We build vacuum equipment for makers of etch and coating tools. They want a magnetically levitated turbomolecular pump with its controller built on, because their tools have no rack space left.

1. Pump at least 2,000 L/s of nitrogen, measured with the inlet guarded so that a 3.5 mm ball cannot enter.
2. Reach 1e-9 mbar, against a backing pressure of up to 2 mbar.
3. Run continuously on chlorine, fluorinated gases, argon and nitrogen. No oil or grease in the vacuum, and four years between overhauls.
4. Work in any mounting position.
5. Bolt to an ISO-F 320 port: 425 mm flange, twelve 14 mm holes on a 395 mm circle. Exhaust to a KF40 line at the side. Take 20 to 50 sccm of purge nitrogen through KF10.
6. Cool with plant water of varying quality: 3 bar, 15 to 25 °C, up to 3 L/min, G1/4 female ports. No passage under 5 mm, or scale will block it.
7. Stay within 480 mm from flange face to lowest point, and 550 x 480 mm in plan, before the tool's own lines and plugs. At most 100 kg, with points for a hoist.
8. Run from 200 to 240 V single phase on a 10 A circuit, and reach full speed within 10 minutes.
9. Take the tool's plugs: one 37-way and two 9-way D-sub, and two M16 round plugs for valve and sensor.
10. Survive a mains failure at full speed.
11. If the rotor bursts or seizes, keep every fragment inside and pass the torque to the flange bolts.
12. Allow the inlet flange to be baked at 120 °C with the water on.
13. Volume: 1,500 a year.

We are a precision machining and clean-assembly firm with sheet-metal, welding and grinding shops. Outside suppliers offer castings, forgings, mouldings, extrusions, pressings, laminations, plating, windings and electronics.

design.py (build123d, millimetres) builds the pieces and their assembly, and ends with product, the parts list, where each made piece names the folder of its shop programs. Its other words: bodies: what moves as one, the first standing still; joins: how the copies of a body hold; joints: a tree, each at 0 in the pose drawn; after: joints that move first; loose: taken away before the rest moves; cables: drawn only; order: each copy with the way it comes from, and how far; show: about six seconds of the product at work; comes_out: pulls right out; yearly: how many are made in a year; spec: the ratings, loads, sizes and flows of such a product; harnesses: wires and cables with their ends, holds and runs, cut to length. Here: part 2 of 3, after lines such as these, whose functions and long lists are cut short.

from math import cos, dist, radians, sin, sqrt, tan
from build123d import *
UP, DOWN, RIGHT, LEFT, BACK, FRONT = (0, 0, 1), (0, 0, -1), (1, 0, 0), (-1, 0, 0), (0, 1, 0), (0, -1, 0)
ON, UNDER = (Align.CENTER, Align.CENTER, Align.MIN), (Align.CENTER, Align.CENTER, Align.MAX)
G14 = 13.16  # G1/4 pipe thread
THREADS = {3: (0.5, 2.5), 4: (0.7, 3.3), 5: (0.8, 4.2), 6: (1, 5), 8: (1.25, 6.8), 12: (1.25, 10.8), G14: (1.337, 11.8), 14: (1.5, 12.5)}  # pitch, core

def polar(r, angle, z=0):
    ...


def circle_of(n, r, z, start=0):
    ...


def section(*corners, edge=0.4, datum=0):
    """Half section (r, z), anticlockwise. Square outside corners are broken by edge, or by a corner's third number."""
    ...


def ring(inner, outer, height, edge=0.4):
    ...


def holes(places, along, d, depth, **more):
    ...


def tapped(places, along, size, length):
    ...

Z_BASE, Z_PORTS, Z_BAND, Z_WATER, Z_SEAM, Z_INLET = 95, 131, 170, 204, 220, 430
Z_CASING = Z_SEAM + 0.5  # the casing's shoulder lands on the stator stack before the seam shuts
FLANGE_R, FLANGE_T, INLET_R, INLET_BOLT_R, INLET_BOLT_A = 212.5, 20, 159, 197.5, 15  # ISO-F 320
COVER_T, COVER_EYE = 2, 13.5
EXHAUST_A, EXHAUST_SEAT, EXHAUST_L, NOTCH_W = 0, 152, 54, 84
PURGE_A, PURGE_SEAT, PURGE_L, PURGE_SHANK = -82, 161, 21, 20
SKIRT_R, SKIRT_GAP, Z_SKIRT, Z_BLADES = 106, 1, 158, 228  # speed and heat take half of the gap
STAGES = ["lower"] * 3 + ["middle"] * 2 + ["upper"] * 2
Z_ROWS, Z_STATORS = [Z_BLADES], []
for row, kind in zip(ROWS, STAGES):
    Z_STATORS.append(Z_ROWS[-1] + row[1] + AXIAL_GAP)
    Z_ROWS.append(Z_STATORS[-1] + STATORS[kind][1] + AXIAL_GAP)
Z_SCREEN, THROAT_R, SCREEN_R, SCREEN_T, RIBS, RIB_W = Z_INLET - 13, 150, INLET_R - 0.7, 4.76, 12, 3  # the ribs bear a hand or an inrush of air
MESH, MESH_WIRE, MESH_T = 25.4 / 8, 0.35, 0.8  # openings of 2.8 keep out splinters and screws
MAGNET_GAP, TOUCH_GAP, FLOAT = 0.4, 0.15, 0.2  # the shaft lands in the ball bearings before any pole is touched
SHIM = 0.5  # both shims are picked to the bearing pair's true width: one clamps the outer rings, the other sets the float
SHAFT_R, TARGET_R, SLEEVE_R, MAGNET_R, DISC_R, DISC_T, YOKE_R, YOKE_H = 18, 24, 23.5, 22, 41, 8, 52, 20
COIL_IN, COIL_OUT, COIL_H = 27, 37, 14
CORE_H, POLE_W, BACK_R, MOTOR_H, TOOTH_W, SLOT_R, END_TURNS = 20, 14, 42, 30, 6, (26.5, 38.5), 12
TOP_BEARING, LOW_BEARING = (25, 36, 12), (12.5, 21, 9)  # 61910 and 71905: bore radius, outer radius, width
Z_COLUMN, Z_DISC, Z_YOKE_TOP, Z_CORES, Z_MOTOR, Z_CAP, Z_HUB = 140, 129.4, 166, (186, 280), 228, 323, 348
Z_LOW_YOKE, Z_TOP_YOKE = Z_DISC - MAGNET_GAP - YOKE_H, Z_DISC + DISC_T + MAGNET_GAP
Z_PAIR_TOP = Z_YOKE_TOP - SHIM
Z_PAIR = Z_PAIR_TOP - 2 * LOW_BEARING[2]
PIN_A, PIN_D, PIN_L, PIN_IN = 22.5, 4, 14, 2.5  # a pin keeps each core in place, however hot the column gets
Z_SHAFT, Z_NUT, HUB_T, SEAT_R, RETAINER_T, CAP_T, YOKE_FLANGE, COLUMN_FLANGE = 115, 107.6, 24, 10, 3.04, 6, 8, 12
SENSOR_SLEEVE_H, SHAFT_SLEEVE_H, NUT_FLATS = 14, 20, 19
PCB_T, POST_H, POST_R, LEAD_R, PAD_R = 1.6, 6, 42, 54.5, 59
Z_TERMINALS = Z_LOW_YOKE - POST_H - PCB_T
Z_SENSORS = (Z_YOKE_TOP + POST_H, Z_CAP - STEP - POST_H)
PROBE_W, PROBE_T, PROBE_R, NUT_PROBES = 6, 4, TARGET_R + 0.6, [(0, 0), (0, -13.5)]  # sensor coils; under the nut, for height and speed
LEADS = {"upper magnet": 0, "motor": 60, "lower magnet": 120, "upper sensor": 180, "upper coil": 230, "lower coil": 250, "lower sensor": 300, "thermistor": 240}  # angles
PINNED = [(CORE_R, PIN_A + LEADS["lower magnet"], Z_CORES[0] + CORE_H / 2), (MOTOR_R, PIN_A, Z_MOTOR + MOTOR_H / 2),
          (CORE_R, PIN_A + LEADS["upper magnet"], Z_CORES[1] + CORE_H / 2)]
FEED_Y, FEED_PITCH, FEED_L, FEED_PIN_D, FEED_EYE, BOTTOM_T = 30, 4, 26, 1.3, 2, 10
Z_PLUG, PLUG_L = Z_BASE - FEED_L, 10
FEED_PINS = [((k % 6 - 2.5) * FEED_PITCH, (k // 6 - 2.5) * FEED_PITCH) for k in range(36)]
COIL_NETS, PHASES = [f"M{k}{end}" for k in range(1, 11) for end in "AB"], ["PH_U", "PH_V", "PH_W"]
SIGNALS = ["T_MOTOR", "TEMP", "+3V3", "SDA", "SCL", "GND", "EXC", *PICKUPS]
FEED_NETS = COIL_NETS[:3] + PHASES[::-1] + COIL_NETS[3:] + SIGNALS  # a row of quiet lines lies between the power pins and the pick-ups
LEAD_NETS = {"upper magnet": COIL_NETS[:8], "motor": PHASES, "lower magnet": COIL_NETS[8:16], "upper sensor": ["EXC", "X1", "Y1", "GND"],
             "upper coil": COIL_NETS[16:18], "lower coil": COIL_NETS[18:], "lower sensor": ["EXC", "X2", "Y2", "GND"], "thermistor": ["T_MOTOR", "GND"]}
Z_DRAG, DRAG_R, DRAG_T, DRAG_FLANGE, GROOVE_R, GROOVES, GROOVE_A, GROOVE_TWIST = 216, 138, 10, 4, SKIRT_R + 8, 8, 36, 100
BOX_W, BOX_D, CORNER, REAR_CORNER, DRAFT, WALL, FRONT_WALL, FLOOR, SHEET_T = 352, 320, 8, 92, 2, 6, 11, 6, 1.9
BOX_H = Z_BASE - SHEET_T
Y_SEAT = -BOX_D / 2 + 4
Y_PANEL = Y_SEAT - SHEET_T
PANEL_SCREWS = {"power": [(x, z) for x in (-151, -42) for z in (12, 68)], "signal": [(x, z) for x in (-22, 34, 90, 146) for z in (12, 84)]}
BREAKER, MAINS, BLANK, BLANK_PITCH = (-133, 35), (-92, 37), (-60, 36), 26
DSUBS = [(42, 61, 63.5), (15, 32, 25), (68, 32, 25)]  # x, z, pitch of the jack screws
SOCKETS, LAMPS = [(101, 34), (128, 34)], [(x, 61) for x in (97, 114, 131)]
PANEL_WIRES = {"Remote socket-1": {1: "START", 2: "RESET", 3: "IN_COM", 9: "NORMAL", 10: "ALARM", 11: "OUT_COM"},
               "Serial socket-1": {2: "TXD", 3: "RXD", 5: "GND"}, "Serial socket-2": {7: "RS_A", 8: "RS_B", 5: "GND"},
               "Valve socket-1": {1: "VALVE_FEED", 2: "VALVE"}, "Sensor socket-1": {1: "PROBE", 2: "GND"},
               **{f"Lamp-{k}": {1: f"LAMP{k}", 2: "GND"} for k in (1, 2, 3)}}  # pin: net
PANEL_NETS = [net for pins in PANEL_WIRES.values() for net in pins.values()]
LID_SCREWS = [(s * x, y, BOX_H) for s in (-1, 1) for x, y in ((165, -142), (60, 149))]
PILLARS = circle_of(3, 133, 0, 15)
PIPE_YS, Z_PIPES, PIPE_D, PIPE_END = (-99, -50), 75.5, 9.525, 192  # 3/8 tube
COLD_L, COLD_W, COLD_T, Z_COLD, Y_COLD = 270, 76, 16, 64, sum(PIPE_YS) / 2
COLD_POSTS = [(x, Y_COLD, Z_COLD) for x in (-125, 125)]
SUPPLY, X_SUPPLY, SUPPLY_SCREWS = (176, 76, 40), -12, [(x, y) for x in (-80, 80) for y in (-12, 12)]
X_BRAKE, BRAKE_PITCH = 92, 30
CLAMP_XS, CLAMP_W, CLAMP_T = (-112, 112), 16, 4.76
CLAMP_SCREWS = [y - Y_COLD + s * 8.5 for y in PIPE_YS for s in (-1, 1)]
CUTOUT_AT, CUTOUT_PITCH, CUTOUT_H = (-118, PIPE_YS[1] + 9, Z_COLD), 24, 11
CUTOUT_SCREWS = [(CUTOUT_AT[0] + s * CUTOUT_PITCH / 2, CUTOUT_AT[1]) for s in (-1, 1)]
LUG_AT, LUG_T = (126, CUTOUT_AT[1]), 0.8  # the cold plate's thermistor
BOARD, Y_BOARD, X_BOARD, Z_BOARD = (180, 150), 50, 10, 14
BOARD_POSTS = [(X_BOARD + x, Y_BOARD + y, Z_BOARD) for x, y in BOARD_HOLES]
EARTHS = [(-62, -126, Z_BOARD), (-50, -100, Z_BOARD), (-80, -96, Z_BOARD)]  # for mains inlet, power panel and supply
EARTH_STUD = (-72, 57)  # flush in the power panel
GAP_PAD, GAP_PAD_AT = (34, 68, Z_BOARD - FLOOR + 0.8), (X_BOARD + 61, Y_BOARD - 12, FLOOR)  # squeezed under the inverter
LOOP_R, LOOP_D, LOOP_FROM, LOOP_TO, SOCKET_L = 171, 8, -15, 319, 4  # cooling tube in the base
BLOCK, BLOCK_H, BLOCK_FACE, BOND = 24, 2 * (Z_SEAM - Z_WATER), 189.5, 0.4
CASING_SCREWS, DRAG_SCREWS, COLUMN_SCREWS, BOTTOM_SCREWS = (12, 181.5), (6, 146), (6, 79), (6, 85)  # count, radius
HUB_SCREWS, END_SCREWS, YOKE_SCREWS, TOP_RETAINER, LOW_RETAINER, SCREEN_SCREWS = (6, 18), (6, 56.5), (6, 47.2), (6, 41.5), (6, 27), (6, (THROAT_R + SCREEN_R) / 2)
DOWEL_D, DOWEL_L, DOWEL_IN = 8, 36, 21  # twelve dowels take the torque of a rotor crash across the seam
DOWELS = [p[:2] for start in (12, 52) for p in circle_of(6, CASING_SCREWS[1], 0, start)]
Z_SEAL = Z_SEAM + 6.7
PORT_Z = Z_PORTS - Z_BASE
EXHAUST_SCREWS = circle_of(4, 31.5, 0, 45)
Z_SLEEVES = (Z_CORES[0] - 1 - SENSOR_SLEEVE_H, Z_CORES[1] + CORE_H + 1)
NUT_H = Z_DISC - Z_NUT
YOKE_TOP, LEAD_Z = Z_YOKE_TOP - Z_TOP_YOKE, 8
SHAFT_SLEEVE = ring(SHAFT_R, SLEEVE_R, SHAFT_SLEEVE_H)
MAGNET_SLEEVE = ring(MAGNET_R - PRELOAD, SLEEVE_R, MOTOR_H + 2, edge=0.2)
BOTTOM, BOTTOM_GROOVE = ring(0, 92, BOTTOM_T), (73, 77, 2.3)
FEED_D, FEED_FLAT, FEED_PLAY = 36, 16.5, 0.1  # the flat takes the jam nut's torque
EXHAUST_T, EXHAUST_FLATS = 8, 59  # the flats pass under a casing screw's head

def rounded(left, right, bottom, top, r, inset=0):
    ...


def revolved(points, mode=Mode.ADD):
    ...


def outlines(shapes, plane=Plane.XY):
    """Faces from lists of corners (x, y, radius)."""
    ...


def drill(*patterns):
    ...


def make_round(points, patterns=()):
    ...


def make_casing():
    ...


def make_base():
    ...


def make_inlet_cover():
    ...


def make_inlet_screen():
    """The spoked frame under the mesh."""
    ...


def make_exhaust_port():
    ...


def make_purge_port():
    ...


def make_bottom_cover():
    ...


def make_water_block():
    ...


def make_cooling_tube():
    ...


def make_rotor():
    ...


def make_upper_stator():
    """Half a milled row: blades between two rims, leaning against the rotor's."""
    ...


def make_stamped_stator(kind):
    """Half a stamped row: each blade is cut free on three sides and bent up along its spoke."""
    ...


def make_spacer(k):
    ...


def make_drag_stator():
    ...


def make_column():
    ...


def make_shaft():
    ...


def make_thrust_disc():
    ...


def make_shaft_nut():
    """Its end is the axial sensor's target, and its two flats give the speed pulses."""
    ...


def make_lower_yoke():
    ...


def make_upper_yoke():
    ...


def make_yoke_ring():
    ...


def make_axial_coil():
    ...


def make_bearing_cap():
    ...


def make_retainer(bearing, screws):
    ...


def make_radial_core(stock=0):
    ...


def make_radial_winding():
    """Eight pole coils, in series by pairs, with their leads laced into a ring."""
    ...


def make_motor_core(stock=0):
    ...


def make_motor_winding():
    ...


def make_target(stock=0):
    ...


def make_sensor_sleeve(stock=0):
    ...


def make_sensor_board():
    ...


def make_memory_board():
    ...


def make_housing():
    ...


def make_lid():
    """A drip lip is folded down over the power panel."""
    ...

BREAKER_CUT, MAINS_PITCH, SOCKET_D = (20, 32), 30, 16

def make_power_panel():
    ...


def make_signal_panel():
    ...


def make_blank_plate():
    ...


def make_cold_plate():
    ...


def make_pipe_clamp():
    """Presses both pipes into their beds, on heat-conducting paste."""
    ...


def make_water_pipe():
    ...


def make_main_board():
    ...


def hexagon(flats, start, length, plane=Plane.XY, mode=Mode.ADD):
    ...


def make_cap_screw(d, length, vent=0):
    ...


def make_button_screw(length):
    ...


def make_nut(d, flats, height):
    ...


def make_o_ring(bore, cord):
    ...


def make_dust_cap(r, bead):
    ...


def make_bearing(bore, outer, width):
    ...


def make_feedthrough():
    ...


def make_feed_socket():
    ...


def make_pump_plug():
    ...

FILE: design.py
def make_inlet_mesh():
    """Warp and weft as two layers in a hemmed rim."""
    count = int(THROAT_R / MESH)
    with BuildSketch() as wires:
        for k in range(1 - count, count):
            with Locations((0, k * MESH)):
                Rectangle(2 * sqrt((THROAT_R + 1) ** 2 - (k * MESH) ** 2), MESH_WIRE)
    with BuildPart() as mesh:
        revolved(ring(THROAT_R - 2, SCREEN_R, MESH_T, edge=0))
        extrude(wires.sketch, MESH_WIRE, dir=UP)
        extrude(Pos(Z=MESH_T) * Rot(Z=90) * wires.sketch, MESH_WIRE, dir=DOWN)
        with Locations(*circle_of(*SCREEN_SCREWS, 0)):
            Hole(1.7)
    return mesh.part


def make_box(*size):
    with BuildPart() as box:
        Box(*size, align=ON)
    return box.part


def make_power_supply():
    with BuildPart() as supply:
        Box(*SUPPLY, align=UNDER)
        drill(tapped([(x, y, 0) for x, y in SUPPLY_SCREWS], DOWN, 4, 11))
    return supply.part


def make_cutout():
    with BuildPart() as cutout:
        with BuildSketch():
            SlotCenterToCenter(CUTOUT_PITCH, 7)
        extrude(amount=-LUG_T)
        Cylinder(8, CUTOUT_H, align=UNDER)
        with GridLocations(CUTOUT_PITCH, 0, 2, 1):
            Hole(1.6)
    return cutout.part


def make_lug_thermistor():
    with BuildPart() as lug:
        Cylinder(3.6, LUG_T, align=UNDER)
        with Locations((0, 7.5)):
            Box(4, 9, 3.5, align=UNDER)
        Hole(1.6)
    return lug.part


def make_brake_resistor():
    with BuildPart() as resistor:
        Box(25, BRAKE_PITCH + 9, 2, align=UNDER)
        Box(25, BRAKE_PITCH - 9, 12, align=UNDER)
        with GridLocations(0, BRAKE_PITCH, 1, 2):
            Hole(2.2)
    return resistor.part


def make_breaker():
    w, h = BREAKER_CUT
    with BuildPart() as breaker:
        Box(w, h, 26, align=UNDER)
        Box(w + 6, h + 6, 5, align=ON)
        with BuildSketch(Plane.YZ):
            Polygon((-13, 5), (13, 5), (13, 10), (0, 7), (-13, 6.5), align=None)
        extrude(amount=8, both=True)
        with Locations((0, 0, -SHEET_T)):
            Box(w + 1.2, 10, 2, align=UNDER)  # catches
    return breaker.part


def make_mains_inlet():
    with BuildPart() as inlet:
        with BuildSketch():
            Polygon((-15, -11), (-4, -20), (4, -20), (15, -11), (15, 11), (4, 20), (-4, 20), (-15, 11), align=None)
        extrude(amount=4)
        extrude(outlines([rounded(-13, 13, -11.5, 11.5, 3)]), 24, dir=UP)
        extrude(outlines([rounded(-10.5, 10.5, -9, 9, 2)], Plane.XY.offset(10)), 14, dir=UP, mode=Mode.SUBTRACT)
        Cylinder(10.5, 10, align=UNDER)
        with GridLocations(9, 9, 2, 2):
            Cylinder(1.25, 20, align=ON)
        with GridLocations(0, MAINS_PITCH, 1, 2):
            Hole(1.7)
        with BuildSketch(Plane.XY.offset(16)):
            Polygon((-14.5, 3), (-14.5, -27), (14.5, -27), (14.5, 3), (13, 3), (13, -25), (-13, -25), (-13, 3), align=None)
        extrude(amount=7)
        with Locations((0, -26, 23)):
            Box(12, 2, 6, align=ON)
    return inlet.part


def make_dsub(pitch):
    with BuildPart() as socket:
        extrude(outlines([rounded(-pitch / 2 - 3, pitch / 2 + 3, -6.25, 6.25, 1)]), 1, dir=UP)
        with BuildSketch() as shell:
            Trapezoid(pitch - 8, 8, 80, rotation=180)
            fillet(shell.vertices(), 2)
        extrude(amount=7)
        with BuildSketch(Plane.XY.offset(7)):
            Trapezoid(pitch - 11, 5.5, 80, rotation=180)
        extrude(amount=-4, mode=Mode.SUBTRACT)
        Box(pitch - 5.7, 10.7, 7, align=UNDER)  # IEC 60807
        with GridLocations(pitch, 0, 2, 1):
            Hole(1.6)
    return socket.part


def make_jack_screw():
    with BuildPart() as post:
        hexagon(5, 0, 5)
        Cylinder(1.5, 7, align=UNDER)
        with Locations((0, 0, 1)):
            Cylinder(1.2, 4, align=ON, mode=Mode.SUBTRACT)
    return post.part


def make_round_socket():
    return make_round(section((0, -14), (SOCKET_D / 2, -14), (SOCKET_D / 2, 0), (11, 0), (11, 2), (9, 2), (9, 4), (11, 4), (11, 14, 1.5), (2.5, 14), (2.5, 17, 1), (0, 17)))


def make_lamp():
    return make_round([(0, -12), (2.8, -12), (3.4, -SHEET_T), (3, -SHEET_T), (3, 0), (4, 0), (4, 1), (2, 2.5), (0, 2.5)])


TUBE_IN, ELBOW_L, ELBOW_RISE, NIPPLE_L = 12, 39, 13, 6


def make_tube_fitting(kind):
    """Compression end at z = 0; the other end is a G1/4 socket, straight or angled, or an angled hose nipple."""
    with BuildPart() as fitting:
        hexagon(16, 0, TUBE_IN)
        Cylinder(6, 32, align=ON)
        side = Plane((0, 0, ELBOW_L), z_dir=BACK)
        if kind == "straight":
            hexagon(19, 19, 26)
            drill(tapped([(0, 0, 45)], DOWN, G14, 12), holes([(0, 0, 0)], UP, 7, 45))
        else:
            with Locations(side):
                Box(16, 16, 16)
            if kind == "socket":
                hexagon(19, 6, 20, side)
                drill(tapped([(0, 26, ELBOW_L)], FRONT, G14, 12))
            else:
                with Locations(side):
                    Cylinder(G14 / 2, ELBOW_RISE + 8, align=ON)
            drill(holes([(0, 0, 0)], UP, 7, ELBOW_L + 2), holes([(0, 26, ELBOW_L)], FRONT, 6.5, 26))
        Cylinder(PIPE_D / 2, TUBE_IN, align=ON, mode=Mode.SUBTRACT)
    return fitting.part


def make_nipple():
    with BuildPart() as nipple:
        hexagon(17, 0, NIPPLE_L)
        with Locations((0, 0, -9)):
            Cylinder(G14 / 2, NIPPLE_L + 18, align=ON)
        Hole(3.5)
    return nipple.part


X_FITTING = PIPE_END - TUBE_IN
BLOCKS = [Pos(Z=Z_WATER) * Rot(Z=a) * Pos(BLOCK_FACE) * Rot(X=flip) for a, flip in ((LOOP_TO, 0), (LOOP_FROM, 180))]  # out, in
WATER_OUT, WATER_IN = [Plane(block * Pos(Y=BLOCK / 2) * Rot(Y=90)) for block in BLOCKS]


def make_hose():
    ends = WATER_IN.offset(NIPPLE_L + 1), Plane((X_FITTING + ELBOW_L, PIPE_YS[1], Z_PIPES + ELBOW_RISE))
    with BuildPart() as end:
        hexagon(17, 0, 12)
        revolved(section((0, 12), (5, 12), (5, 16), (7.5, 16), (7.5, 32), (0, 32)))
        Hole(3.5)
        Cylinder(G14 / 2, 8, align=ON, mode=Mode.SUBTRACT)
    with BuildPart() as hose:
        a, b = [e.offset(32) for e in ends]
        with BuildLine():
            Bezier(a.origin, a.origin + a.z_dir * 45, (275, -72, 160), b.origin + b.z_dir * 32, b.origin)
        with BuildSketch(a):
            Circle(6.5)
            Circle(3.5, mode=Mode.SUBTRACT)
        sweep()
        with Locations(*ends):
            add(end.part)
    return hose.part


# ---- Places
def at(places, way=UP):
    return [Plane(p, z_dir=way).location for p in places]


def on_panel(places, proud=0):
    return [Pos(x, Y_PANEL - proud, z) * Rot(X=90) for x, z in places]


def halves(kind):
    return [Pos(Z=z) * Rot(Z=a) for z, stage in zip(Z_STATORS, STAGES) if stage == kind for a in (0, 180)]


EXHAUST_AT = Pos(polar(EXHAUST_SEAT, EXHAUST_A, Z_PORTS)) * Rot(Z=EXHAUST_A) * Rot(Y=90)
PURGE_AT = Pos(polar(PURGE_SEAT, PURGE_A, Z_PORTS)) * Rot(Z=PURGE_A) * Rot(Y=90)
JACKS = [(x + s * pitch / 2, z) for x, z, pitch in DSUBS for s in (-1, 1)]
MAINS_SCREWS, BLANK_SCREWS = [[(x, z + s * pitch / 2) for s in (-1, 1)] for (x, z), pitch in ((MAINS, MAINS_PITCH), (BLANK, BLANK_PITCH))]
SENSOR_RINGS = [Pos(Z=Z_SENSORS[0]) * Rot(Z=LEADS["lower sensor"]), Pos(Z=Z_SENSORS[1]) * Rot(Z=LEADS["upper sensor"]) * Rot(X=180)]
PROBES = [board * Rot(Z=a) * Pos(PROBE_R + PROBE_T, 0, PCB_T + PROBE_W / 2) * Rot(Y=-90) for board in SENSOR_RINGS for a in range(0, 360, 90)]
PROBES += [Pos(x, y, Z_TERMINALS + PCB_T) for x, y in NUT_PROBES]
MAGNETS = [Pos(Z=z) * Rot(Z=LEADS[name]) for z, name in zip(Z_CORES, ("lower magnet", "upper magnet"))]

if __name__ == "__main__":
    def each(places, piece):
        return [place * piece for place in places]

    assembly = Compound(children=[
        Pos(Z=Z_BASE) * make_base(),  # Base-1
        Pos(Z=Z_CASING) * make_casing(),  # Casing-1
        Pos(Z=Z_SEAL) * make_o_ring(324, 3.55),  # Casing seal-1
        *each(at([(x, y, Z_SEAM - DOWEL_IN) for x, y in DOWELS]), make_round(ring(0, DOWEL_D / 2 + 0.007, DOWEL_L, edge=0.8))),  # Casing dowel
        *each(at(circle_of(*CASING_SCREWS, Z_BAND, 2), DOWN), make_cap_screw(8, 65)),  # Casing screw
        Pos(Z=Z_SCREEN) * make_inlet_screen(),  # Inlet screen-1
        Pos(Z=Z_SCREEN + SCREEN_T) * make_inlet_mesh(),  # Inlet mesh-1
        *each(at(circle_of(*SCREEN_SCREWS, Z_SCREEN + SCREEN_T + MESH_T)), make_button_screw(10)),  # Screen screw
        Pos(Z=Z_INLET) * make_inlet_cover(),  # Inlet cover-1
        *each(at(circle_of(4, INLET_BOLT_R, Z_INLET + COVER_T, INLET_BOLT_A)), make_round(ring(6.5, 12, 2.5, edge=0))),  # Cover washer
        *each(at(circle_of(4, INLET_BOLT_R, Z_INLET + COVER_T + 2.5, INLET_BOLT_A)), make_cap_screw(12, 40)),  # Cover bolt
        *each(at(circle_of(4, INLET_BOLT_R, Z_INLET - FLANGE_T, INLET_BOLT_A), DOWN), make_nut(12, 18, 10.8)),  # Cover nut
        EXHAUST_AT * make_exhaust_port(),  # Exhaust port-1
        EXHAUST_AT * Pos(Z=-5.3) * make_o_ring(42, 2.5),  # Exhaust seal-1
        *each([EXHAUST_AT * Pos(x, y, EXHAUST_T) for x, y, _ in EXHAUST_SCREWS], make_cap_screw(4, 16)),  # Exhaust screw
        EXHAUST_AT * Pos(Z=EXHAUST_L) * make_dust_cap(27.5, 0.5),  # Exhaust cap-1
        PURGE_AT * make_purge_port(),  # Purge port-1
        PURGE_AT * Pos(Z=PURGE_L) * make_dust_cap(15, 0.3),  # Purge cap-1
        PURGE_AT * Pos(Z=-0.75) * make_o_ring(14, 2),  # Purge seal-1
        Pos(Z=Z_WATER) * Rot(Z=LOOP_FROM) * make_cooling_tube(),  # Cooling tube-1
        *each(BLOCKS, make_water_block()),  # Water block
        Pos(Z=Z_SKIRT) * make_rotor(),  # Rotor-1
        *each(at(circle_of(*HUB_SCREWS, Z_HUB + HUB_T)), make_round(ring(3.2, 5, 0.7, edge=0))),  # Rotor washer
        *each(at(circle_of(*HUB_SCREWS, Z_HUB + HUB_T + 0.7)), make_cap_screw(6, 35, vent=1.5)),  # Rotor screw
        *each(halves("lower"), make_stamped_stator("lower")),  # Lower stator
        *each(halves("middle"), make_stamped_stator("middle")),  # Middle stator
        *each(halves("upper"), make_upper_stator()),  # Upper stator
        *each([Pos(Z=z) for z in Z_STATORS[:2]], make_spacer(0)),  # Spacer A
        Pos(Z=Z_STATORS[2]) * make_spacer(2),  # Spacer B-1
        Pos(Z=Z_STATORS[3]) * make_spacer(3),  # Spacer C-1
        Pos(Z=Z_STATORS[4]) * make_spacer(4),  # Spacer D-1
        Pos(Z=Z_STATORS[5]) * make_spacer(5),  # Spacer E-1
        Pos(Z=Z_STATORS[6]) * make_spacer(6),  # Spacer F-1
        Pos(Z=Z_SKIRT) * make_drag_stator(),  # Drag stator-1
        *each(at(circle_of(*DRAG_SCREWS, Z_DRAG + DRAG_FLANGE, 25)), make_cap_screw(5, 12)),  # Drag screw
        Pos(Z=Z_COLUMN) * make_column(),  # Column-1
        *each(at(circle_of(*COLUMN_SCREWS, Z_COLUMN + COLUMN_FLANGE, 10)), make_cap_screw(8, 25)),  # Column screw
        Pos(Z=Z_SHAFT) * make_shaft(),  # Shaft-1
        *each([Pos(Z=z) for z in Z_SLEEVES], make_sensor_sleeve()),  # Sensor sleeve
        *each([Pos(Z=z - 1) for z in Z_CORES], make_target()),  # Target stack
        *each([Pos(Z=z - 1 - SHAFT_SLEEVE_H) for z in (Z_MOTOR, Z_CORES[1])], make_round(SHAFT_SLEEVE)),  # Shaft sleeve
        Pos(Z=Z_MOTOR - 1) * make_round(ring(SHAFT_R + 0.05, MAGNET_R, MOTOR_H + 2, edge=0.2)),  # Motor magnet-1
        Pos(Z=Z_MOTOR - 1) * make_round(MAGNET_SLEEVE),  # Magnet sleeve-1
        Pos(Z=Z_PAIR - FLOAT) * make_round(ring(SEAT_R, 12, SHIM, edge=0)),  # Float shim-1
        Pos(Z=Z_DISC) * make_thrust_disc(),  # Thrust disc-1
        Pos(Z=Z_NUT) * make_shaft_nut(),  # Shaft nut-1
        *each(MAGNETS, make_radial_core()),  # Radial core
        *each(MAGNETS, make_radial_winding()),  # Radial winding
        Pos(Z=Z_MOTOR) * make_motor_core(),  # Motor core-1
        Pos(Z=Z_MOTOR) * make_motor_winding(),  # Motor winding-1
        Rot(Z=LEADS["thermistor"]) * Pos(41, 0, Z_MOTOR - 6) * Rot(Y=90) * make_box(6, 3, 2.5),  # Motor thermistor-1
        *each([Plane(polar(r - PIN_IN, a, z), z_dir=polar(1, a)).location for r, a, z in PINNED], make_round(ring(0, PIN_D / 2, PIN_L))),  # Core pin
        Pos(Z=Z_CAP) * make_bearing_cap(),  # Bearing cap-1
        Pos(Z=Z_CAP) * make_bearing(*TOP_BEARING),  # Upper touchdown bearing-1
        Pos(Z=Z_CAP + TOP_BEARING[2]) * make_retainer(TOP_BEARING, TOP_RETAINER),  # Upper retainer-1
        Pos(Z=Z_TOP_YOKE) * make_upper_yoke(),  # Upper yoke-1
        *each([Pos(Z=Z_PAIR), Pos(Z=Z_PAIR + LOW_BEARING[2])], make_bearing(*LOW_BEARING)),  # Lower touchdown bearing
        Pos(Z=Z_PAIR_TOP) * make_round(ring(18.5, LOW_BEARING[1] - 0.1, SHIM, edge=0)),  # Bearing shim-1
        Pos(Z=Z_YOKE_TOP) * make_retainer(LOW_BEARING, LOW_RETAINER),  # Lower retainer-1
        *each(at(circle_of(*LOW_RETAINER, Z_YOKE_TOP + RETAINER_T, 30) + circle_of(*TOP_RETAINER, Z_CAP + TOP_BEARING[2] + RETAINER_T, 30)), make_button_screw(8)),  # Retainer screw
        *each(at(circle_of(*END_SCREWS, Z_YOKE_TOP - YOKE_FLANGE, 30), DOWN) + at(circle_of(*END_SCREWS, Z_CAP + CAP_T, 30)), make_cap_screw(4, 16)),  # End screw
        Pos(Z=Z_LOW_YOKE + YOKE_H) * make_yoke_ring(),  # Yoke ring-1
        Pos(Z=Z_LOW_YOKE) * make_lower_yoke(),  # Lower yoke-1
        *each([Pos(Z=Z_LOW_YOKE + YOKE_H - COIL_H), Pos(Z=Z_TOP_YOKE + 1)], make_axial_coil()),  # Axial coil
        *each(at(circle_of(*YOKE_SCREWS, Z_LOW_YOKE, 30), DOWN), make_cap_screw(4, 35)),  # Yoke screw
        *each(SENSOR_RINGS, make_sensor_board()),  # Sensor board
        *each(PROBES, make_box(PROBE_W, PROBE_W, PROBE_T)),  # Sensor coil
        Pos(Z=Z_TERMINALS) * make_memory_board(),  # Memory board-1
        *each([p for z in (Z_YOKE_TOP, Z_SENSORS[1], Z_LOW_YOKE - POST_H) for p in at(circle_of(3, POST_R, z))], make_round(ring(1.6, 3, POST_H, edge=0))),  # Board spacer
        *each(at(circle_of(3, POST_R, Z_SENSORS[0] + PCB_T)) + at(circle_of(3, POST_R, Z_SENSORS[1] - PCB_T) + circle_of(3, POST_R, Z_TERMINALS), DOWN), make_cap_screw(3, 12)),  # Spacer screw
        Pos(0, FEED_Y, Z_TERMINALS + PCB_T) * make_feed_socket(),  # Feedthrough socket-1
        Pos(0, FEED_Y, Z_BASE) * make_feedthrough(),  # Feedthrough-1
        Pos(0, FEED_Y, Z_PLUG) * make_pump_plug(),  # Pump plug-1
        Pos(0, FEED_Y, Z_BASE + 0.75) * make_o_ring(40, 2),  # Feedthrough seal-1
        Pos(0, FEED_Y, Z_BASE - BOTTOM_T - 5) * make_nut(FEED_D, 41, 5),  # Feedthrough nut-1
        Pos(Z=Z_BASE - BOTTOM_T) * make_bottom_cover(),  # Bottom cover-1
        Pos(Z=Z_BASE - BOTTOM_GROOVE[2] / 2) * make_o_ring(147, 3),  # Bottom seal-1
        *each(at(circle_of(*BOTTOM_SCREWS, Z_BASE - 4), DOWN), make_cap_screw(5, 12)),  # Bottom screw
        make_housing(),  # Housing-1
        *each(at([(x, y, 9) for x, y, _ in PILLARS], DOWN), make_cap_screw(8, 100)),  # Housing screw
        Pos(Z=BOX_H) * make_lid(),  # Lid-1
        *each(at([(x, y, Z_BASE) for x, y, _ in LID_SCREWS]), make_cap_screw(4, 10)),  # Lid screw
        Pos(Y=Y_SEAT) * Rot(X=90) * make_power_panel(),  # Power panel-1
        Pos(Y=Y_SEAT) * Rot(X=90) * make_signal_panel(),  # Signal panel-1
        *each(on_panel(PANEL_SCREWS["power"] + PANEL_SCREWS["signal"]), make_button_screw(8)),  # Panel screw
        *each(on_panel([BREAKER]), make_breaker()),  # Breaker
        *each(on_panel([MAINS]), make_mains_inlet()),  # Mains inlet
        *each(on_panel([BLANK]), make_blank_plate()),  # Blank plate
        *each(on_panel(MAINS_SCREWS, 4) + on_panel(BLANK_SCREWS, SHEET_T), make_button_screw(10)),  # Inlet screw
        *each(on_panel([DSUBS[0][:2]]), make_dsub(DSUBS[0][2])),  # Remote socket
        *each(on_panel([p[:2] for p in DSUBS[1:]]), make_dsub(DSUBS[1][2])),  # Serial socket
        *each(on_panel(JACKS, 1), make_jack_screw()),  # Jack screw
        *each(on_panel(MAINS_SCREWS + BLANK_SCREWS + JACKS, -SHEET_T - 2.4), Rot(Z=30) * make_nut(3, 5.5, 2.4)),  # Panel nut
        *each(on_panel(SOCKETS[:1]), make_round_socket()),  # Valve socket
        *each(on_panel(SOCKETS[1:]), make_round_socket()),  # Sensor socket
        *each(on_panel(SOCKETS, -SHEET_T - 3), make_nut(SOCKET_D, 19, 3)),  # Socket nut
        *each(on_panel(LAMPS), make_lamp()),  # Lamp
        Pos(0, Y_COLD, Z_COLD) * make_cold_plate(),  # Cold plate-1
        *each(at([(x, y, z + COLD_T) for x, y, z in COLD_POSTS]), make_cap_screw(5, 25)),  # Cold plate screw
        Pos(X_BRAKE, Y_COLD, Z_COLD) * make_brake_resistor(),  # Brake resistor-1
        *each(at([(X_BRAKE, Y_COLD + s * BRAKE_PITCH / 2, Z_COLD - 2) for s in (-1, 1)], DOWN), make_cap_screw(4, 10)),  # Brake screw
        Pos(CUTOUT_AT) * make_cutout(),  # Thermal cut-out-1
        Pos(*LUG_AT, Z_COLD) * make_lug_thermistor(),  # Plate thermistor-1
        *each(at([(x, y, Z_COLD - LUG_T) for x, y in (*CUTOUT_SCREWS, LUG_AT)], DOWN), make_button_screw(6)),  # Lug screw
        Pos(X_SUPPLY, Y_COLD, Z_COLD) * make_power_supply(),  # Power supply-1
        *each(at([(X_SUPPLY + x, Y_COLD + y, Z_COLD + COLD_T) for x, y in SUPPLY_SCREWS]), make_cap_screw(4, 25)),  # Supply screw
        Pos(X_BOARD, Y_BOARD, Z_BOARD) * make_main_board(),  # Main board-1
        *each(at([(x, y, z + PCB_T) for x, y, z in BOARD_POSTS]), make_button_screw(8)),  # Board screw
        Pos(GAP_PAD_AT) * make_box(*GAP_PAD),  # Gap pad-1
        *each(at(EARTHS) + on_panel([EARTH_STUD], -SHEET_T - 0.8), make_round(ring(2.15, 4, 0.8, edge=0))),  # Earth lock washer
        *each(on_panel([EARTH_STUD]), Rot(X=180) * make_round(section((0, 0), (2, 0, 0), (2, 10), (0, 10)))),  # Earth stud
        *each(on_panel([EARTH_STUD], -SHEET_T - 4), make_nut(4, 7, 3.2)),  # Earth nut
        *each(at([(x, y, z + 0.8) for x, y, z in EARTHS]), make_cap_screw(4, 8)),  # Earth screw
        *each(at([(-PIPE_END, y, Z_PIPES) for y in PIPE_YS], RIGHT), make_water_pipe()),  # Water pipe
        *each([Pos(x, Y_COLD, Z_PIPES + PIPE_D / 2) for x in CLAMP_XS], make_pipe_clamp()),  # Pipe clamp
        *each(at([(x, Y_COLD + y, Z_PIPES + PIPE_D / 2 + CLAMP_T) for x in CLAMP_XS for y in CLAMP_SCREWS]), make_cap_screw(4, 12)),  # Clamp screw
        *each(at([(X_FITTING, PIPE_YS[0], Z_PIPES)], RIGHT) + at([(-X_FITTING, PIPE_YS[1], Z_PIPES)], LEFT), make_tube_fitting("straight")),  # Water adaptor
        Plane((-X_FITTING, PIPE_YS[0], Z_PIPES), BACK, LEFT).location * make_tube_fitting("socket"),  # Water elbow-1
        Plane((X_FITTING, PIPE_YS[1], Z_PIPES), BACK, RIGHT).location * make_tube_fitting("nipple"),  # Hose elbow-1
        WATER_IN.location * make_nipple(),  # Hose nipple-1
        make_hose(),  # Hose-1
    ])


# ---- The product
def made(name, material, finish):
    return {name: {"folder": name.lower().replace(" ", "_"), "material": material, "finish": finish}}


def unit(name, material, finish, grams, *threads, **more):
    return {"bought": name, "material": material, "finish": finish, "grams": grams, "threads": list(threads), **more}


def thread(male, d, pitch, start, end):
    start, end = [p if isinstance(p, tuple) else (0, 0, p) for p in (start, end)]
    return {"male": male, "d": d, "pitch": pitch, "from": start, "to": end}


def copies(name, last, first=1):
    return [f"{name}-{k}" for k in range(first, last + 1)]


def put(names, way=None, travel=40, **more):
    return {"put": [names] if isinstance(names, str) else names, **({"from": way, "travel": travel} if way else {}), **more}


def group(name, way, travel, *steps):
    return {"group": name, "steps": list(steps)}, put("@" + name, way, travel)


def with_probes(board, way, side):
    return group(board.lower(), way, 40, put(board), put(PROBES_ON[board], side))


STEEL, ALLOY, SHEET, IRON, CORE = "stainless steel 304", "aluminium 6061-T6", "aluminium 5052-H32", "mild steel S235", "electrical steel M270-35A"
TEMPERED, PIPE_PITCH = "alloy steel 42CrMo4", THREADS[G14][0]
HOSE_FOOT = (X_FITTING + ELBOW_L, PIPE_YS[1])
pieces = {}
for names, material, finish in [
        (["Casing", "Inlet screen", "Exhaust port", "Purge port", "Cooling tube", "Water block", "Water pipe", "Pipe clamp", "Yoke ring",
          "Bearing cap", "Upper retainer", "Lower retainer", "Spacer F"], STEEL, "stainless steel"),
        (["Base", "Drag stator", "Column", "Upper stator", *[f"Spacer {k}" for k in "ABCDE"]], ALLOY, "nickel"),
        (["Bottom cover", "Cold plate"], ALLOY, "aluminium"), (["Lower stator", "Middle stator"], SHEET, "nickel"), (["Rotor"], "aluminium 2618A-T6", "nickel"),
        (["Shaft", "Thrust disc", "Shaft nut"], TEMPERED, "nickel"), (["Magnet sleeve", "Shaft sleeve"], "titanium grade 5", "titanium"),
        (["Upper yoke", "Lower yoke"], IRON, "nickel"), (["Radial core", "Motor core", "Target stack", "Sensor sleeve"], CORE, "steel"),
        (["Radial winding", "Motor winding", "Axial coil"], "copper winding", "copper"), (["Sensor board", "Memory board", "Main board"], "FR4", "green plastic"),
        (["Housing"], "aluminium A356", "#c8202c paint"), (["Lid", "Power panel", "Signal panel", "Blank plate"], SHEET, "black paint"),
        (["Inlet cover"], "PP", "white plastic")]:
    for name in names:
        pieces |= made(name, material, finish)
pieces |= {name: {"bought": size, "material": STEEL, "finish": "stainless steel"} for name, size in {
    "Casing screw": "ISO4762 M8x65", "Screen screw": "ISO7380 M3x10", "Cover washer": "ISO7089 M12", "Cover bolt": "ISO4762 M12x40", "Cover nut": "ISO4032 M12",
    "Exhaust screw": "ISO4762 M4x16", "Drag screw": "ISO4762 M5x12", "Column screw": "ISO4762 M8x25",
    "Retainer screw": "ISO7380 M3x8", "End screw": "ISO4762 M4x16", "Yoke screw": "ISO4762 M4x35", "Spacer screw": "ISO4762 M3x12", "Bottom screw": "ISO4762 M5x12",
    "Housing screw": "ISO4762 M8x100", "Lid screw": "ISO4762 M4x10", "Brake screw": "ISO4762 M4x10", "Panel screw": "ISO7380 M3x8", "Inlet screw": "ISO7380 M3x10", "Panel nut": "ISO4032 M3",
    "Cold plate screw": "ISO4762 M5x25", "Supply screw": "ISO4762 M4x25", "Board screw": "ISO7380 M3x8", "Earth screw": "ISO4762 M4x8",
    "Earth stud": "STUD M4x10", "Earth nut": "ISO4032 M4", "Core pin": "ISO2338 4x14", "Clamp screw": "ISO4762 M4x12", "Lug screw": "ISO7380 M3x6"}.items()}
pieces |= {name: {"bought": f"ORING {size}", "material": "rubber FKM"} for name, size in {
    "Casing seal": "324x3.55", "Exhaust seal": "42x2.5", "Purge seal": "14x2", "Feedthrough seal": "40x2", "Bottom seal": "147x3"}.items()}
pieces |= {
    "Exhaust cap": unit("KF40 dust cap", "LDPE", "light grey plastic", 5, flexible=True),
    "Purge cap": unit("KF10 dust cap", "LDPE", "clear", 2, flexible=True),
    "Inlet mesh": unit("rimmed disc of woven stainless wire cloth, 8 mesh, wire 0.35, 79% open", "stainless steel 316", "stainless steel", 95),
    "Casing dowel": unit("hardened stainless dowel pin ISO 8734 C1, 8 m6 x 36", "stainless steel 420", "stainless steel", 14),
    "Rotor screw": unit("centre-vented socket cap screw M6x35, A4-80", "stainless steel 316", "stainless steel", 9, thread(True, 6, 1, -11, -35)),
    "Rotor washer": unit("conical spring lock washer 6.4 x 10 x 0.7", "stainless spring steel 301", "stainless steel", 0.3),
    "Bearing shim": unit("precision shim ring 37 x 41.8, 0.5 to 0.8 in steps of 0.02", STEEL, "stainless steel", 1.2),
    "Float shim": unit("precision shim ring 20 x 24, 0.2 to 0.6 in steps of 0.02", STEEL, "stainless steel", 0.5),
    "Motor thermistor": unit("NTC winding sensor 10k with PTFE leads", "PEEK", "beige plastic", 0.3),
    "Plate thermistor": unit("NTC ring lug sensor 10k, M3, with leads", "brass", "nickel", 1.5),
    "Thermal cut-out": unit("bimetal thermal cut-out, opens at 70 C, 250 V 10 A", "bakelite", "black plastic", 6),
    "Feedthrough socket": unit("36-way bottom-entry board socket, contacts floating 0.3, 13 A", "PEEK", "beige plastic", 6),
    "Pump plug": unit("36-way cable plug with coupling nut M36x1.5, solder cups, 13 A", "aluminium", "nickel", 35, thread(False, FEED_D, 1.5, 0, 8)),
    "Motor magnet": unit("SmCo ring magnet 44 x 36.1 x 32, outside ground to h6, magnetised across", "magnet SmCo", "dark grey", 133),
    "Upper touchdown bearing": unit("dry hybrid ceramic ball bearing 61910, 50 x 72 x 12", "stainless steel 440C", "steel", 125),
    "Lower touchdown bearing": unit("dry hybrid ceramic angular contact ball bearing 71905, 25 x 42 x 9", "stainless steel 440C", "steel", 40),
    "Earth lock washer": unit("serrated lock washer DIN 6798 A M4", STEEL, "stainless steel", 0.2),
    "Sensor coil": unit("open pot-core proximity coil 1 mH, in a 6 x 6 x 4 case on two pins", "ferrite", "dark grey", 0.5),
    "Gap pad": unit("soft self-adhesive thermal gap pad 34 x 68, 3 W/mK", "silicone", "light grey plastic", 55),
    "Board spacer": unit("PEEK spacer 6 x 3.2 x 6", "PEEK", "beige plastic", 0.2),
    "Feedthrough": unit("hermetic 36-pin jam-nut connector M36, pins on both sides, 13 A", STEEL, "stainless steel", 130, thread(True, FEED_D, 1.5, -2, -FEED_L)),
    "Feedthrough nut": unit("jam nut M36x1.5", STEEL, "stainless steel", 17, thread(False, FEED_D, 1.5, 0, 5)),
    "Power supply": unit("baseplate-cooled power supply with mains filter, 200-240 V AC to 96 V DC 1200 W", "aluminium", "aluminium", 1100,
                         *[thread(False, 4, 0.7, (x, y, 0), (x, y, -11)) for x, y in SUPPLY_SCREWS]),
    "Brake resistor": unit("thick-film brake resistor 22 ohm 600 W with leads, SOT-227", "PPS-GF40", "black plastic", 30),
    "Breaker": unit("snap-in two-pole rocker switch and circuit breaker 250 V 10 A", "PA6", "black plastic", 30),
    "Mains inlet": unit("heavy-duty mains inlet size 3A with locking bail, 250 V 10 A", "zinc", "light grey paint", 55),
    "Remote socket": unit("D-sub 37 socket, solder cups", "steel", "nickel", 18),
    "Serial socket": unit("D-sub 9 socket, solder cups", "steel", "nickel", 7),
    "Jack screw": unit("D-sub jack screw M3", "brass", "nickel", 1, thread(True, 3, 0.5, 0, -7)),
    "Valve socket": unit("M16 panel socket, 2 poles, with cap", "PA6", "black plastic", 12, thread(True, SOCKET_D, 0.75, 0, -14)),
    "Sensor socket": unit("M16 panel socket, 3 poles, with metal cap", "brass", "nickel", 30, thread(True, SOCKET_D, 0.75, 0, -14)),
    "Socket nut": unit("panel nut M16x0.75", "brass", "nickel", 3, thread(False, SOCKET_D, 0.75, 0, 3)),
    "Lamp": unit("snap-in LED indicator 6 mm, 2 V 10 mA", "PC", "dark grey plastic", 1),
    "Water adaptor": unit("compression fitting 3/8 tube to G1/4 female, nylon ferrules", STEEL, "stainless steel", 55, thread(False, G14, PIPE_PITCH, 45, 33)),
    "Water elbow": unit("compression elbow 3/8 tube to G1/4 female, nylon ferrules", STEEL, "stainless steel", 80,
                        thread(False, G14, PIPE_PITCH, (0, 26, ELBOW_L), (0, 14, ELBOW_L))),
    "Hose elbow": unit("compression elbow 3/8 tube to G1/4 male, nylon ferrules", STEEL, "stainless steel", 60,
                       thread(True, G14, PIPE_PITCH, (0, 9, ELBOW_L), (0, ELBOW_RISE + 8, ELBOW_L))),
    "Hose nipple": unit("hexagon nipple G1/4 with bonded seal", STEEL, "stainless steel", 24, thread(True, G14, PIPE_PITCH, 0, -9),
                        thread(True, G14, PIPE_PITCH, NIPPLE_L, NIPPLE_L + 9)),
    "Hose": unit("stainless braided EPDM water hose DN7 with G1/4 swivel nuts", "rubber EPDM", "stainless steel", 90,
                 thread(False, G14, PIPE_PITCH, *[tuple(WATER_IN.offset(NIPPLE_L + d).origin) for d in (1, 9)]),
                 thread(False, G14, PIPE_PITCH, *[(*HOSE_FOOT, Z_PIPES + ELBOW_RISE + d) for d in (0, 8)]))}
pieces["Shaft"]["threads"] = [thread(True, 12, 1.25, 0, 12)]
pieces["Shaft nut"]["threads"] = [thread(False, 12, 1.25, NUT_H, NUT_H - 16.5)]
pieces["Purge port"]["threads"] = [thread(True, 14, 1.5, -PURGE_SHANK, -4.5)]
pieces["Base"]["threads"] = [thread(False, 14, 1.5, polar(PURGE_SEAT, PURGE_A, PORT_Z), polar(PURGE_SEAT - PURGE_SHANK - 3, PURGE_A, PORT_Z))]

ON_SHAFT = ["Sensor sleeve-2", "Target stack-2", "Shaft sleeve-2", "Motor magnet-1", "Magnet sleeve-1", "Shaft sleeve-1", "Target stack-1", "Sensor sleeve-1"]
SPACERS = ["Spacer A-1", "Spacer A-2", *[f"Spacer {k}-1" for k in "BCDEF"]]
PROBES_ON = {"Sensor board-1": copies("Sensor coil", 4), "Sensor board-2": copies("Sensor coil", 8, 5), "Memory board-1": copies("Sensor coil", 10, 9) + ["Feedthrough socket-1"]}
UNBOLTED = {f"bolt {k}": 9000 for k in range(1, 5)}
stacking = []
for k, kind in enumerate(STAGES):
    n = 2 * STAGES[:k].count(kind)
    stacking += [put(f"{kind.title()} stator-{n + 1}", BACK, 200), put(f"{kind.title()} stator-{n + 2}", FRONT, 200), put(SPACERS[k], UP, 200)]


# ---- Wiring
def end(copy, by, at, out, **more):
    return {"on": copy, "by": by, "at": at, "out": out, **more}


def on_board(board, ref, **more):
    return {"board": board, "ref": f"J{ref}", **more}


def loom(name, after, a, b, way, wires, cover=None, **holds):
    """From end a to end b; wires are (net, pin of a, pin of b, size and colour, amps)."""
    return {"name": name, "after": after, "ends": {"a": a, "b": b}, "holds": holds, "runs": [{"via": ["a", *way, "b"], **({"cover": cover} if cover else {})}],
            "wires": [[net, f"a.{i}", f"b.{j}", *rest] for net, i, j, *rest in wires]}


def one_to_one(nets, size, amps, pins=range(1, 99)):
    return [(net, k + 1, pin, f"{size} {COLOURS[k % 8]}", amps) for k, (net, pin) in enumerate(zip(nets, pins))]


COLOURS = ["brown", "blue", "black", "red", "orange", "violet", "grey", "white"]
harnesses = []
for k, (name, copy, r, z, size, amps, lengths) in enumerate([
        ("upper magnet", "Radial winding-2", 41, Z_CORES[1] - 5.5, "AWG24", 1.6, (153, 29)), ("motor", "Motor winding-1", 41, Z_MOTOR - 6, "AWG18", 8.5, (102, 30)),
        ("lower magnet", "Radial winding-1", 41, Z_CORES[0] - 5.5, "AWG24", 1, (60, 29)), ("upper sensor", "Sensor board-2", 0, Z_SENSORS[1], "AWG28", 0.02, (181, 30)),
        ("upper coil", "Axial coil-2", COIL_OUT - 0.3, Z_TOP_YOKE + LEAD_Z, "AWG24", 1.1, (33, 30)),
        ("lower coil", "Axial coil-1", COIL_OUT - 0.3, Z_LOW_YOKE + YOKE_H - LEAD_Z, "AWG24", 1.1, (37,)),
        ("lower sensor", "Sensor board-1", 0, Z_SENSORS[0], "AWG28", 0.02, (42, 30)), ("thermistor", "Motor thermistor-1", 43.5, Z_MOTOR - 6, "AWG28", 0.01, (99, 30))], 1):
    angle, nets = LEADS[name], [f"{net[0]}>{net}" if net[0] in "XY" else net for net in LEAD_NETS[name]]
    lead = end(copy, "lead", polar(r, angle, z), polar(1, angle), row=polar(1, angle + 90), pitch=1.8 if name == "motor" else 1.05)
    dab = {"dab": {"by": "glue", "on": "Yoke ring-1", "at": polar(LEAD_R, angle, Z_DISC + 2), "along": DOWN}} if lengths[1:] else {}  # vacuum epoxy
    way = [lengths[0], polar(LEAD_R, angle, z - 9), *dab, *lengths[1:]]
    harnesses.append(loom(f"{name} leads".capitalize(), "Spacer screw-9", lead if r else on_board(copy, 1, out=DOWN, after=copy), on_board("Memory board-1", k),
                          way, one_to_one(nets, size + " PTFE", amps), **dab))


def on_plug(nets):
    cups = [Vector(0, FEED_Y, Z_PLUG - PLUG_L) + FEED_PINS[FEED_NETS.index(net)] for net in nets]
    return end("Pump plug-1", "solder", tuple(sum(cups, Vector()) / len(cups)), DOWN, pins={str(k): tuple(cup) for k, cup in enumerate(cups, 1)})


for name, ref, nets, pins, size, amps, way in [
        ("Motor", 2, PHASES, (1, 2, 3), "AWG16 PTFE", 8.5, [210, (14, 26, 36), (50, 48, 38), (84, 38, 58), (70, 8, 70)]),
        ("Magnets", 3, COIL_NETS, [k // 2 + 1 + 10 * (k % 2) for k in range(20)], "AWG24 PTFE", 1.1, [210, (-8, 14, 33), (-45, -10, 36), (-80, 5, 55), (-58, 24, 74)])]:
    harnesses.append(loom(name, "Pump plug-1", on_plug(nets), on_board("Main board-1", ref), way, one_to_one(nets, size, amps, pins), "twisted"))
harnesses.append(loom("Sensors", "Pump plug-1", on_plug(SIGNALS), on_board("Main board-1", 4), [250, (18, 58, 25), (38, 100, 52), (12, 112, 80), (-22, 98, 68)], [])
                 | {"cables": [{"kind": "13x0.08 screened cable", "d": 5, "from": "a", "to": "b",  # the screen ends on pin 14 of the board's plug
                                "cores": [[net, str(k), str(k), COLOURS[k % 8], 0.02] for k, net in enumerate(SIGNALS, 1)]}]})

X_MAINS_IN, Y_BUS_OUT, Z_SUPPLY = X_SUPPLY - SUPPLY[0] / 2, Y_COLD + SUPPLY[1] / 2, Z_COLD - SUPPLY[2] / 2
breaker = [end("Breaker-1", "spade 6.3", (BREAKER[0] + x, Y_PANEL + 26, BREAKER[1] + z), BACK, row=RIGHT, pitch=10) for x, z in ((0, -9), (-5, 9), (5, 9))]
inlet = [end("Mains inlet-1", "screw", (MAINS[0] + x, Y_PANEL + 10, MAINS[1]), BACK, row=UP, pitch=9) for x in (-4.5, 4.5)]

supply = [end("Power supply-1", "screw", (X_MAINS_IN, Y_COLD + y, Z_SUPPLY + z), LEFT) for y, z in ((-18, 0), (-26, 0), (-22, -12))]
cutout = [end("Thermal cut-out-1", "spade 6.3", (CUTOUT_AT[0] + x, CUTOUT_AT[1], Z_COLD - CUTOUT_H), DOWN, row=BACK) for x in (-5, 5)]
live, neutral, earth = [[(net, 1, 1, f"AWG16 600 V {colour}", amps)] for net, colour, amps in (("L", "brown", 6.5), ("N", "blue", 6.5), ("PE", "green-yellow", 0))]
harnesses += [
    loom("Mains", "Panel screw-12", inlet[0], breaker[0], [100, (-108, -108, 20), (-122, -95, 22)], one_to_one(["L", "N"], "AWG16 600 V", 6.5)),
    loom("Earth", "Panel screw-12", inlet[1], end("Earth screw-1", "ring M4", EARTHS[0], LEFT, row=UP), [42], earth),
    loom("Panel earth", "Panel screw-12", end("Earth nut-1", "ring M4", (EARTH_STUD[0], Y_SEAT, EARTH_STUD[1]), DOWN, row=BACK),
         end("Earth screw-2", "ring M4", EARTHS[1], FRONT, row=UP), [70], earth),
    loom("Supply earth", "Panel screw-12", supply[2] | {"after": "@supply"}, end("Earth screw-3", "ring M4", EARTHS[2], LEFT, row=UP), [60], earth),
    loom("Switched live", "@supply", breaker[1], cutout[0], [115, (-142, -80, 36), (-132, -50, 26)], live),
    loom("Guarded live", "@supply", cutout[1], supply[0], [100, (-110, -60, 27), (-113, -84, 38)], live),
    loom("Switched neutral", "@supply", breaker[2], supply[1], [42], neutral),
    loom("Plate thermistor", "@supply", end("Plate thermistor-1", "lead", (LUG_AT[0], LUG_AT[1] + 12, Z_COLD - 2), BACK, row=RIGHT, pitch=1.5), on_board("Main board-1", 8),
         [70, (108, -18, 70), "edge", 120, (40, -12, 68), (27, 20, 52)], one_to_one(["T_PLATE", "GND"], "AWG26", 0.01), "twisted",
         edge={"by": "tape", "on": "Cold plate-1", "at": (75, Y_COLD + COLD_W / 2 + 1.2, Z_COLD + COLD_T / 2), "along": LEFT}),
    loom("Bus", "@supply", end("Power supply-1", "screw", (60, Y_BUS_OUT, Z_SUPPLY + 10), BACK, row=RIGHT, pitch=6), on_board("Main board-1", 1), [55],
         [(net, k, k, f"AWG16 {colour}", 6) for k, (net, colour) in enumerate([("GND", "black")] * 2 + [("+96V", "red")] * 2, 1)]),
    loom("Brake", "@supply", end("Brake resistor-1", "lead", (X_BRAKE + 8, Y_COLD + 10.5, Z_COLD - 9), BACK, row=RIGHT, pitch=4), on_board("Main board-1", 6), [145],
         one_to_one(["BRAKE", "BRAKE_FEED"], "AWG18 silicone", 4.4), "twisted")]
backs = [(x, Y_PANEL + depth, z) for places, depth in ((DSUBS, 7), (SOCKETS, 14), (LAMPS, 12)) for x, z, *_ in places]
wired = [(k, pin) for k, pins in enumerate(PANEL_WIRES.values()) for pin in pins]
harnesses.append({
    "name": "Panel", "after": "Panel screw-12",
    "ends": {"board": on_board("Main board-1", 5), **{f"p{k}": end(copy, "solder", (x, y, z), BACK, pins={str(pin): (x + 2.77 * (j - (len(pins) - 1) / 2), y, z) for j, pin in enumerate(pins)})
                                                      for k, ((copy, pins), (x, y, z)) in enumerate(zip(PANEL_WIRES.items(), backs))}},
    "holds": {"floor": {"by": "tape", "on": "Housing-1", "at": (25, -75, FLOOR + 3.5), "along": FRONT},
              "left": {"at": (42, -121, 24), "along": UP}, "right": {"at": (100, -118, 48), "along": RIGHT}},
    "runs": [{"via": ["board", 55, "floor", 55, "left"], "cover": "ties"}, ["left", 70, "right"],
             *[["left" if k < 3 else "right", length, f"p{k}"] for k, length in enumerate((55, 45, 45, 31, 45, 32, 36, 50))]],
    "wires": [[net, f"board.{j + 1}", f"p{k}.{pin}", f"AWG26 {COLOURS[j % 8]}", 0.2] for j, (net, (k, pin)) in enumerate(zip(PANEL_NETS, wired))]})

product = {
    "name": "Maglev turbomolecular pump",
    "yearly": 1500,
    "pieces": pieces,
    "bodies": {"frame": ["Base-1"], "rotor": ["Rotor-1", "Shaft-1", "Thrust disc-1", "Shaft nut-1", "Float shim-1", *ON_SHAFT, *copies("Rotor screw", 6), *copies("Rotor washer", 6)],
               "cover": ["Inlet cover-1"], **{f"bolt {k}": [f"Cover bolt-{k}", f"Cover washer-{k}"] for k in range(1, 5)}},
    "joins": [*[[name, "Shaft-1", "press"] for name in ON_SHAFT if "agnet" not in name],  # shrunk on
              ["Rotor-1", "Shaft-1", "press"],  # drawn in cold by its screws
              *[[name, "Base-1", "press"] for name in copies("Casing dowel", 12)], ["Earth stud-1", "Power panel-1", "press"],
              ["Motor magnet-1", "Shaft-1", "glue"], ["Magnet sleeve-1", "Motor magnet-1", "press"], ["Shaft nut-1", "Shaft-1", "glue"],  # thread lock
              *[[name, "Column-1", "press"] for name in ("Radial core-1", "Radial core-2", "Motor core-1", *copies("Core pin", 3))],
              ["Radial winding-1", "Radial core-1", "glue"], ["Radial winding-2", "Radial core-2", "glue"], ["Motor winding-1", "Motor core-1", "glue"],  # epoxy
              ["Axial coil-1", "Lower yoke-1", "glue"], ["Axial coil-2", "Upper yoke-1", "glue"], ["Motor thermistor-1", "Motor winding-1", "glue"],
              *[[name, board, "solder"] for board, names in PROBES_ON.items() for name in names], ["Gap pad-1", "Housing-1", "glue"],
              *[["Cooling tube-1", name, "braze"] for name in copies("Water block", 2)],
              *[[name, "Base-1", "glue"] for name in ("Cooling tube-1", *copies("Water block", 2))],  # bedded in heat-conducting epoxy
              *[[pipe, clamp, "clamp"] for pipe in copies("Water pipe", 2) for clamp in copies("Pipe clamp", 2)],
              ["Water adaptor-1", "Water pipe-1", "crimp"], ["Water elbow-1", "Water pipe-1", "crimp"],  # their nuts close nylon ferrules, which slide off again
              ["Water adaptor-2", "Water pipe-2", "crimp"], ["Hose elbow-1", "Water pipe-2", "crimp"],
              ["Breaker-1", "Power panel-1", "snap"], *[[name, "Signal panel-1", "snap"] for name in copies("Lamp", 3)], ["Exhaust cap-1", "Exhaust port-1", "snap"]],
    "joints": [{"name": "spin", "type": "hinge", "on": "frame", "moves": "rotor", "at": (0, 0, Z_MOTOR), "axis": UP},  # floats in magnetic bearings
               *[{"name": name, "type": "screw", "on": "frame", "moves": name, "at": place, "axis": UP, "pitch": 1.75, "range": [0, turn], "comes_out": True}
                 for (name, turn), place in zip(UNBOLTED.items(), circle_of(4, INLET_BOLT_R, Z_INLET - FLANGE_T, INLET_BOLT_A))],
               {"name": "uncover", "type": "slide", "on": "frame", "moves": "cover", "at": (0, 0, Z_INLET), "axis": BACK, "range": [0, 450], "loose": True,
                "after": UNBOLTED}],
    "order": [
        put("Base-1"),
        *group("water loop", UP, 60, put("Cooling tube-1"), put("Water block-1", polar(1, LOOP_TO + 90), 6), put("Water block-2", polar(1, LOOP_FROM - 90), 6)),
        put(copies("Casing dowel", 12), UP),
        *group("spindle", UP, 160,
               put("Column-1"),
               *group("motor", DOWN, 150, put("Motor core-1"), put("Motor winding-1", in_place="wound"), put("Motor thermistor-1", polar(1, LEADS["thermistor"]))),
               *group("lower magnet", DOWN, 90, put("Radial core-1"), put("Radial winding-1", in_place="wound")),
               *group("upper magnet", UP, 70, put("Radial core-2"), put("Radial winding-2", in_place="wound")),
               *[put(f"Core pin-{k}", polar(1, a)) for k, (_, a, _) in enumerate(PINNED, 1)],
               *group("head", UP, 40, put("Bearing cap-1"), put("Upper touchdown bearing-1", UP), put("Upper retainer-1", UP), put(copies("Retainer screw", 12, 7), UP),
                      put(copies("Board spacer", 6, 4), DOWN), *with_probes("Sensor board-2", DOWN, DOWN), put(copies("Spacer screw", 6, 4), DOWN)),
               put(copies("End screw", 12, 7), UP),
               *group("foot", DOWN, 60, put("Upper yoke-1"), put("Axial coil-2", DOWN), put("Lower touchdown bearing-1", UP), put("Lower touchdown bearing-2", UP),
                      put("Bearing shim-1", UP), put("Lower retainer-1", UP), put(copies("Retainer screw", 6), UP), put(copies("Board spacer", 3), UP),
                      *with_probes("Sensor board-1", UP, UP), put(copies("Spacer screw", 3), UP)),
               put(copies("End screw", 6), DOWN),
               *group("shaft", UP, 240, put("Shaft-1"), *[put(name, DOWN, 210) for name in ON_SHAFT]),  # its targets are then ground true
               *[put(name, DOWN) for name in ("Float shim-1", "Thrust disc-1", "Shaft nut-1", "Yoke ring-1")],
               *group("lower yoke", DOWN, 40, put("Lower yoke-1"), put("Axial coil-1", UP)),
               put(copies("Yoke screw", 6), DOWN, 60), put(copies("Board spacer", 9, 7), DOWN),
               *with_probes("Memory board-1", DOWN, UP), put(copies("Spacer screw", 9, 7), DOWN)),
        put(copies("Column screw", 6), UP), put("Drag stator-1", UP, 230), put(copies("Drag screw", 6), UP), put("Casing seal-1", UP, 160),
        # Rotor, shaft, disc and nut were balanced as a set in two planes to G1, and go back on their marks; the set is trimmed again when it runs.
        # The screws line the rotor up and draw it in, so that no force passes through the bearings
        put("Rotor-1", UP, 240), put(copies("Rotor washer", 6), UP), put(copies("Rotor screw", 6), UP, 70),
        *group("bottom", DOWN, 40, put("Bottom cover-1"), put(["Bottom seal-1", "Feedthrough seal-1"], UP), put("Feedthrough-1", UP), put("Feedthrough nut-1", DOWN)),
        put(copies("Bottom screw", 6), DOWN),  # the feedthrough's pins slide into their socket
        *stacking,
        put("Casing-1", UP, 200), put(copies("Casing screw", 12), DOWN, 70), put("Inlet screen-1", UP), put("Inlet mesh-1", UP), put(copies("Screen screw", 6), UP),
        *group("exhaust", polar(1, EXHAUST_A), 60, put("Exhaust port-1"), put("Exhaust seal-1", polar(-1, EXHAUST_A))),
        put(copies("Exhaust screw", 4), polar(1, EXHAUST_A), 80), put("Purge seal-1", polar(1, PURGE_A)), put("Purge port-1", polar(1, PURGE_A)),
        put("Pump plug-1", DOWN),  # its leads reach out of the controller while that stands 130 mm lower
